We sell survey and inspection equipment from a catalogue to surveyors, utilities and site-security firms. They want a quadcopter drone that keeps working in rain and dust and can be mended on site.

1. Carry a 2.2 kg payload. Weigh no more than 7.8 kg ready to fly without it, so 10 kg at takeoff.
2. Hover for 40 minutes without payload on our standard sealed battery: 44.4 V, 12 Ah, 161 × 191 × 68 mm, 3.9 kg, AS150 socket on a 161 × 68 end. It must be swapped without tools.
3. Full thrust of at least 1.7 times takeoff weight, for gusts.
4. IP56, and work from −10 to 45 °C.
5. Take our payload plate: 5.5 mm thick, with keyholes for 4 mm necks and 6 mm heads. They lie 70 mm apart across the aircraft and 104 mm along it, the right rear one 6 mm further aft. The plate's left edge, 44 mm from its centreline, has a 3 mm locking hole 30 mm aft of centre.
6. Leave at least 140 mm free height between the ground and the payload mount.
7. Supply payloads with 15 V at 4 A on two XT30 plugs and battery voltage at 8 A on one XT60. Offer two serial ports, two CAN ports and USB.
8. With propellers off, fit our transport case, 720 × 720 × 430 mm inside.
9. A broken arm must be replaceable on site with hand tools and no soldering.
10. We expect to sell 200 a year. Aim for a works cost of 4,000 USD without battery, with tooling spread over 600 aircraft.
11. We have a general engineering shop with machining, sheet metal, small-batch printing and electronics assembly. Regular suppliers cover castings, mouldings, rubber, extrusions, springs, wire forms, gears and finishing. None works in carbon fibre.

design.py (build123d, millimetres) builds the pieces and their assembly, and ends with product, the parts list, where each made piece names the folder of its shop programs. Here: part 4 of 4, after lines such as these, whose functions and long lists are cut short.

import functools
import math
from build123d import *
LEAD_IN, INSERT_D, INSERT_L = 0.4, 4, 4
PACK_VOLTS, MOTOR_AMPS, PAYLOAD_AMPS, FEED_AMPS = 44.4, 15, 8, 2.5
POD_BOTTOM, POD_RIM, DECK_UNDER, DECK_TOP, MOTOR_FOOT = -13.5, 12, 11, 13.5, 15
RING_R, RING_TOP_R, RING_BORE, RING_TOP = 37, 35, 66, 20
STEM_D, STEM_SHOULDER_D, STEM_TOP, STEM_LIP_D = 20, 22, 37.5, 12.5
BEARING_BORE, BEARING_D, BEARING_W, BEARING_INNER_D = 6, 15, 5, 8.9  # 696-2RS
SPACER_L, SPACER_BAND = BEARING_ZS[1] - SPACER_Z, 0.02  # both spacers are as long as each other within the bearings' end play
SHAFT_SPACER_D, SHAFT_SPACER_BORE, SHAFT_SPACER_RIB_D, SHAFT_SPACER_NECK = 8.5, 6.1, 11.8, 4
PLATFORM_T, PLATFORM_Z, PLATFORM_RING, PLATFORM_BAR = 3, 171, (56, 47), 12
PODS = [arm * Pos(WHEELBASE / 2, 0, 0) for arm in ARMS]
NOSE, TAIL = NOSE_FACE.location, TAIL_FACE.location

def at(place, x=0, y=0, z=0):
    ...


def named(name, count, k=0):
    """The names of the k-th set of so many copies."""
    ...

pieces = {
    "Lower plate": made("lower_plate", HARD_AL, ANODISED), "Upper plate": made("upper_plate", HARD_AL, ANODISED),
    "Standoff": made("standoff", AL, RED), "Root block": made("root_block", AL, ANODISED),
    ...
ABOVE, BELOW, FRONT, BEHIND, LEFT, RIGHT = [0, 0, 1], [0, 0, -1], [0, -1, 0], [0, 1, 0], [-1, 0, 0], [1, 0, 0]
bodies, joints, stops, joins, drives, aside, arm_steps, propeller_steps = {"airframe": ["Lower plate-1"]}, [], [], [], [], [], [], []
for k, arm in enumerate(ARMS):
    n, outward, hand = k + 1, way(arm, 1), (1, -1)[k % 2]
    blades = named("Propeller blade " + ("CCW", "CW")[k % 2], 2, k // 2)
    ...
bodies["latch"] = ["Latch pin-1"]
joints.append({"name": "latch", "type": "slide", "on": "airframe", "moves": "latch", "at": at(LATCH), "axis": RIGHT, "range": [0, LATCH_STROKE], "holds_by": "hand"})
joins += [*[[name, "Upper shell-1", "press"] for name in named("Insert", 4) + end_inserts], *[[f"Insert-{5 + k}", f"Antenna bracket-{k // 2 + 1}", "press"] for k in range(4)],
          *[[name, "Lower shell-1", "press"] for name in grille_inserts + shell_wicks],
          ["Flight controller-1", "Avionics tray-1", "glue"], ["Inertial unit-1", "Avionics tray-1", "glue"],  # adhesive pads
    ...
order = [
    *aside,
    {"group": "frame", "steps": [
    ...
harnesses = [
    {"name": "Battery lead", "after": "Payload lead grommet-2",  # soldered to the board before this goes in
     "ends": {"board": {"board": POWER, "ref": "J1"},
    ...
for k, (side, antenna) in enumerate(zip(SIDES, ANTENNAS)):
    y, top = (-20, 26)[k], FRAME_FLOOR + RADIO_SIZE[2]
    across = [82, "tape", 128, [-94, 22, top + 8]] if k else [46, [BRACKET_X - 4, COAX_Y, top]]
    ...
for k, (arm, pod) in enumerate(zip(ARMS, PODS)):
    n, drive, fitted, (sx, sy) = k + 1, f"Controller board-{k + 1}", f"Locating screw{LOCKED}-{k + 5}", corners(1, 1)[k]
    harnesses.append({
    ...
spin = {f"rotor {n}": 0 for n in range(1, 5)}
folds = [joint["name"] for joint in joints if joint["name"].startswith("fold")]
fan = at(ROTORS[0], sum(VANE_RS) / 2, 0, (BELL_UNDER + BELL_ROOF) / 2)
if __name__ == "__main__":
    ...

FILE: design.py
    product = {
        "name": "Weatherproof industrial quadcopter survey drone, 805 mm",
        "yearly": 200,
        "pieces": pieces, "bodies": bodies, "joins": joins, "joints": joints, "stops": stops, "drives": drives, "order": order, "harnesses": harnesses,
        "tools": [{"on": "Payload platform-1", "at": [0, 0, PLATFORM_Z], "payload_kg": 2.2}],
        "carries": [{"on": named("Payload stud", 4), "newtons": 22}],
        "balances": True,
        "tolerances": {name: {"datums": [[r, 0, 0]], "features": [{"at": [r, 0, SPACER_L], "place": SPACER_BAND}]}
                       for name, r in (("Bearing spacer", (BEARING_D + STEM_LIP_D) / 4), ("Shaft spacer", SHAFT_SPACER_D / 2 - LEAD_IN))},
        "show": [{"move": {name: 85 if name.endswith("a") else -85 for name in folds}, "seconds": 1}, {"move": dict.fromkeys(folds, 0), "seconds": 1},
                 {"move": dict.fromkeys(spin, 360), "light": True, "seconds": 1.2}, {"move": dict.fromkeys(spin, 3240), "seconds": 3, "steady": True}],
        "spec": {"grams": 7800, "size": [None, None, 390], "volts": PACK_VOLTS, "watts": 800, "run_hours": 0.66, "ip": 56, "use": "aircraft, outdoor", "celsius": [-10, 45], "rpm": 5770,
                 "loads": [{"on": "Motor base-1", "newtons": 100, "way": ABOVE}],
                 # Nose > body > arm > pod > motor foot > stator's yoke > fan; then fan > between the coils > vent ring
                 "flows": [{"of": "air", "in": at(NOSE, z=-4), "out": fan, "bore": 4}, {"of": "air", "in": fan, "out": at(PODS[0], RING_TOP_R - 0.5, 0, MOTOR_FOOT), "bore": 1.5}]},
    }
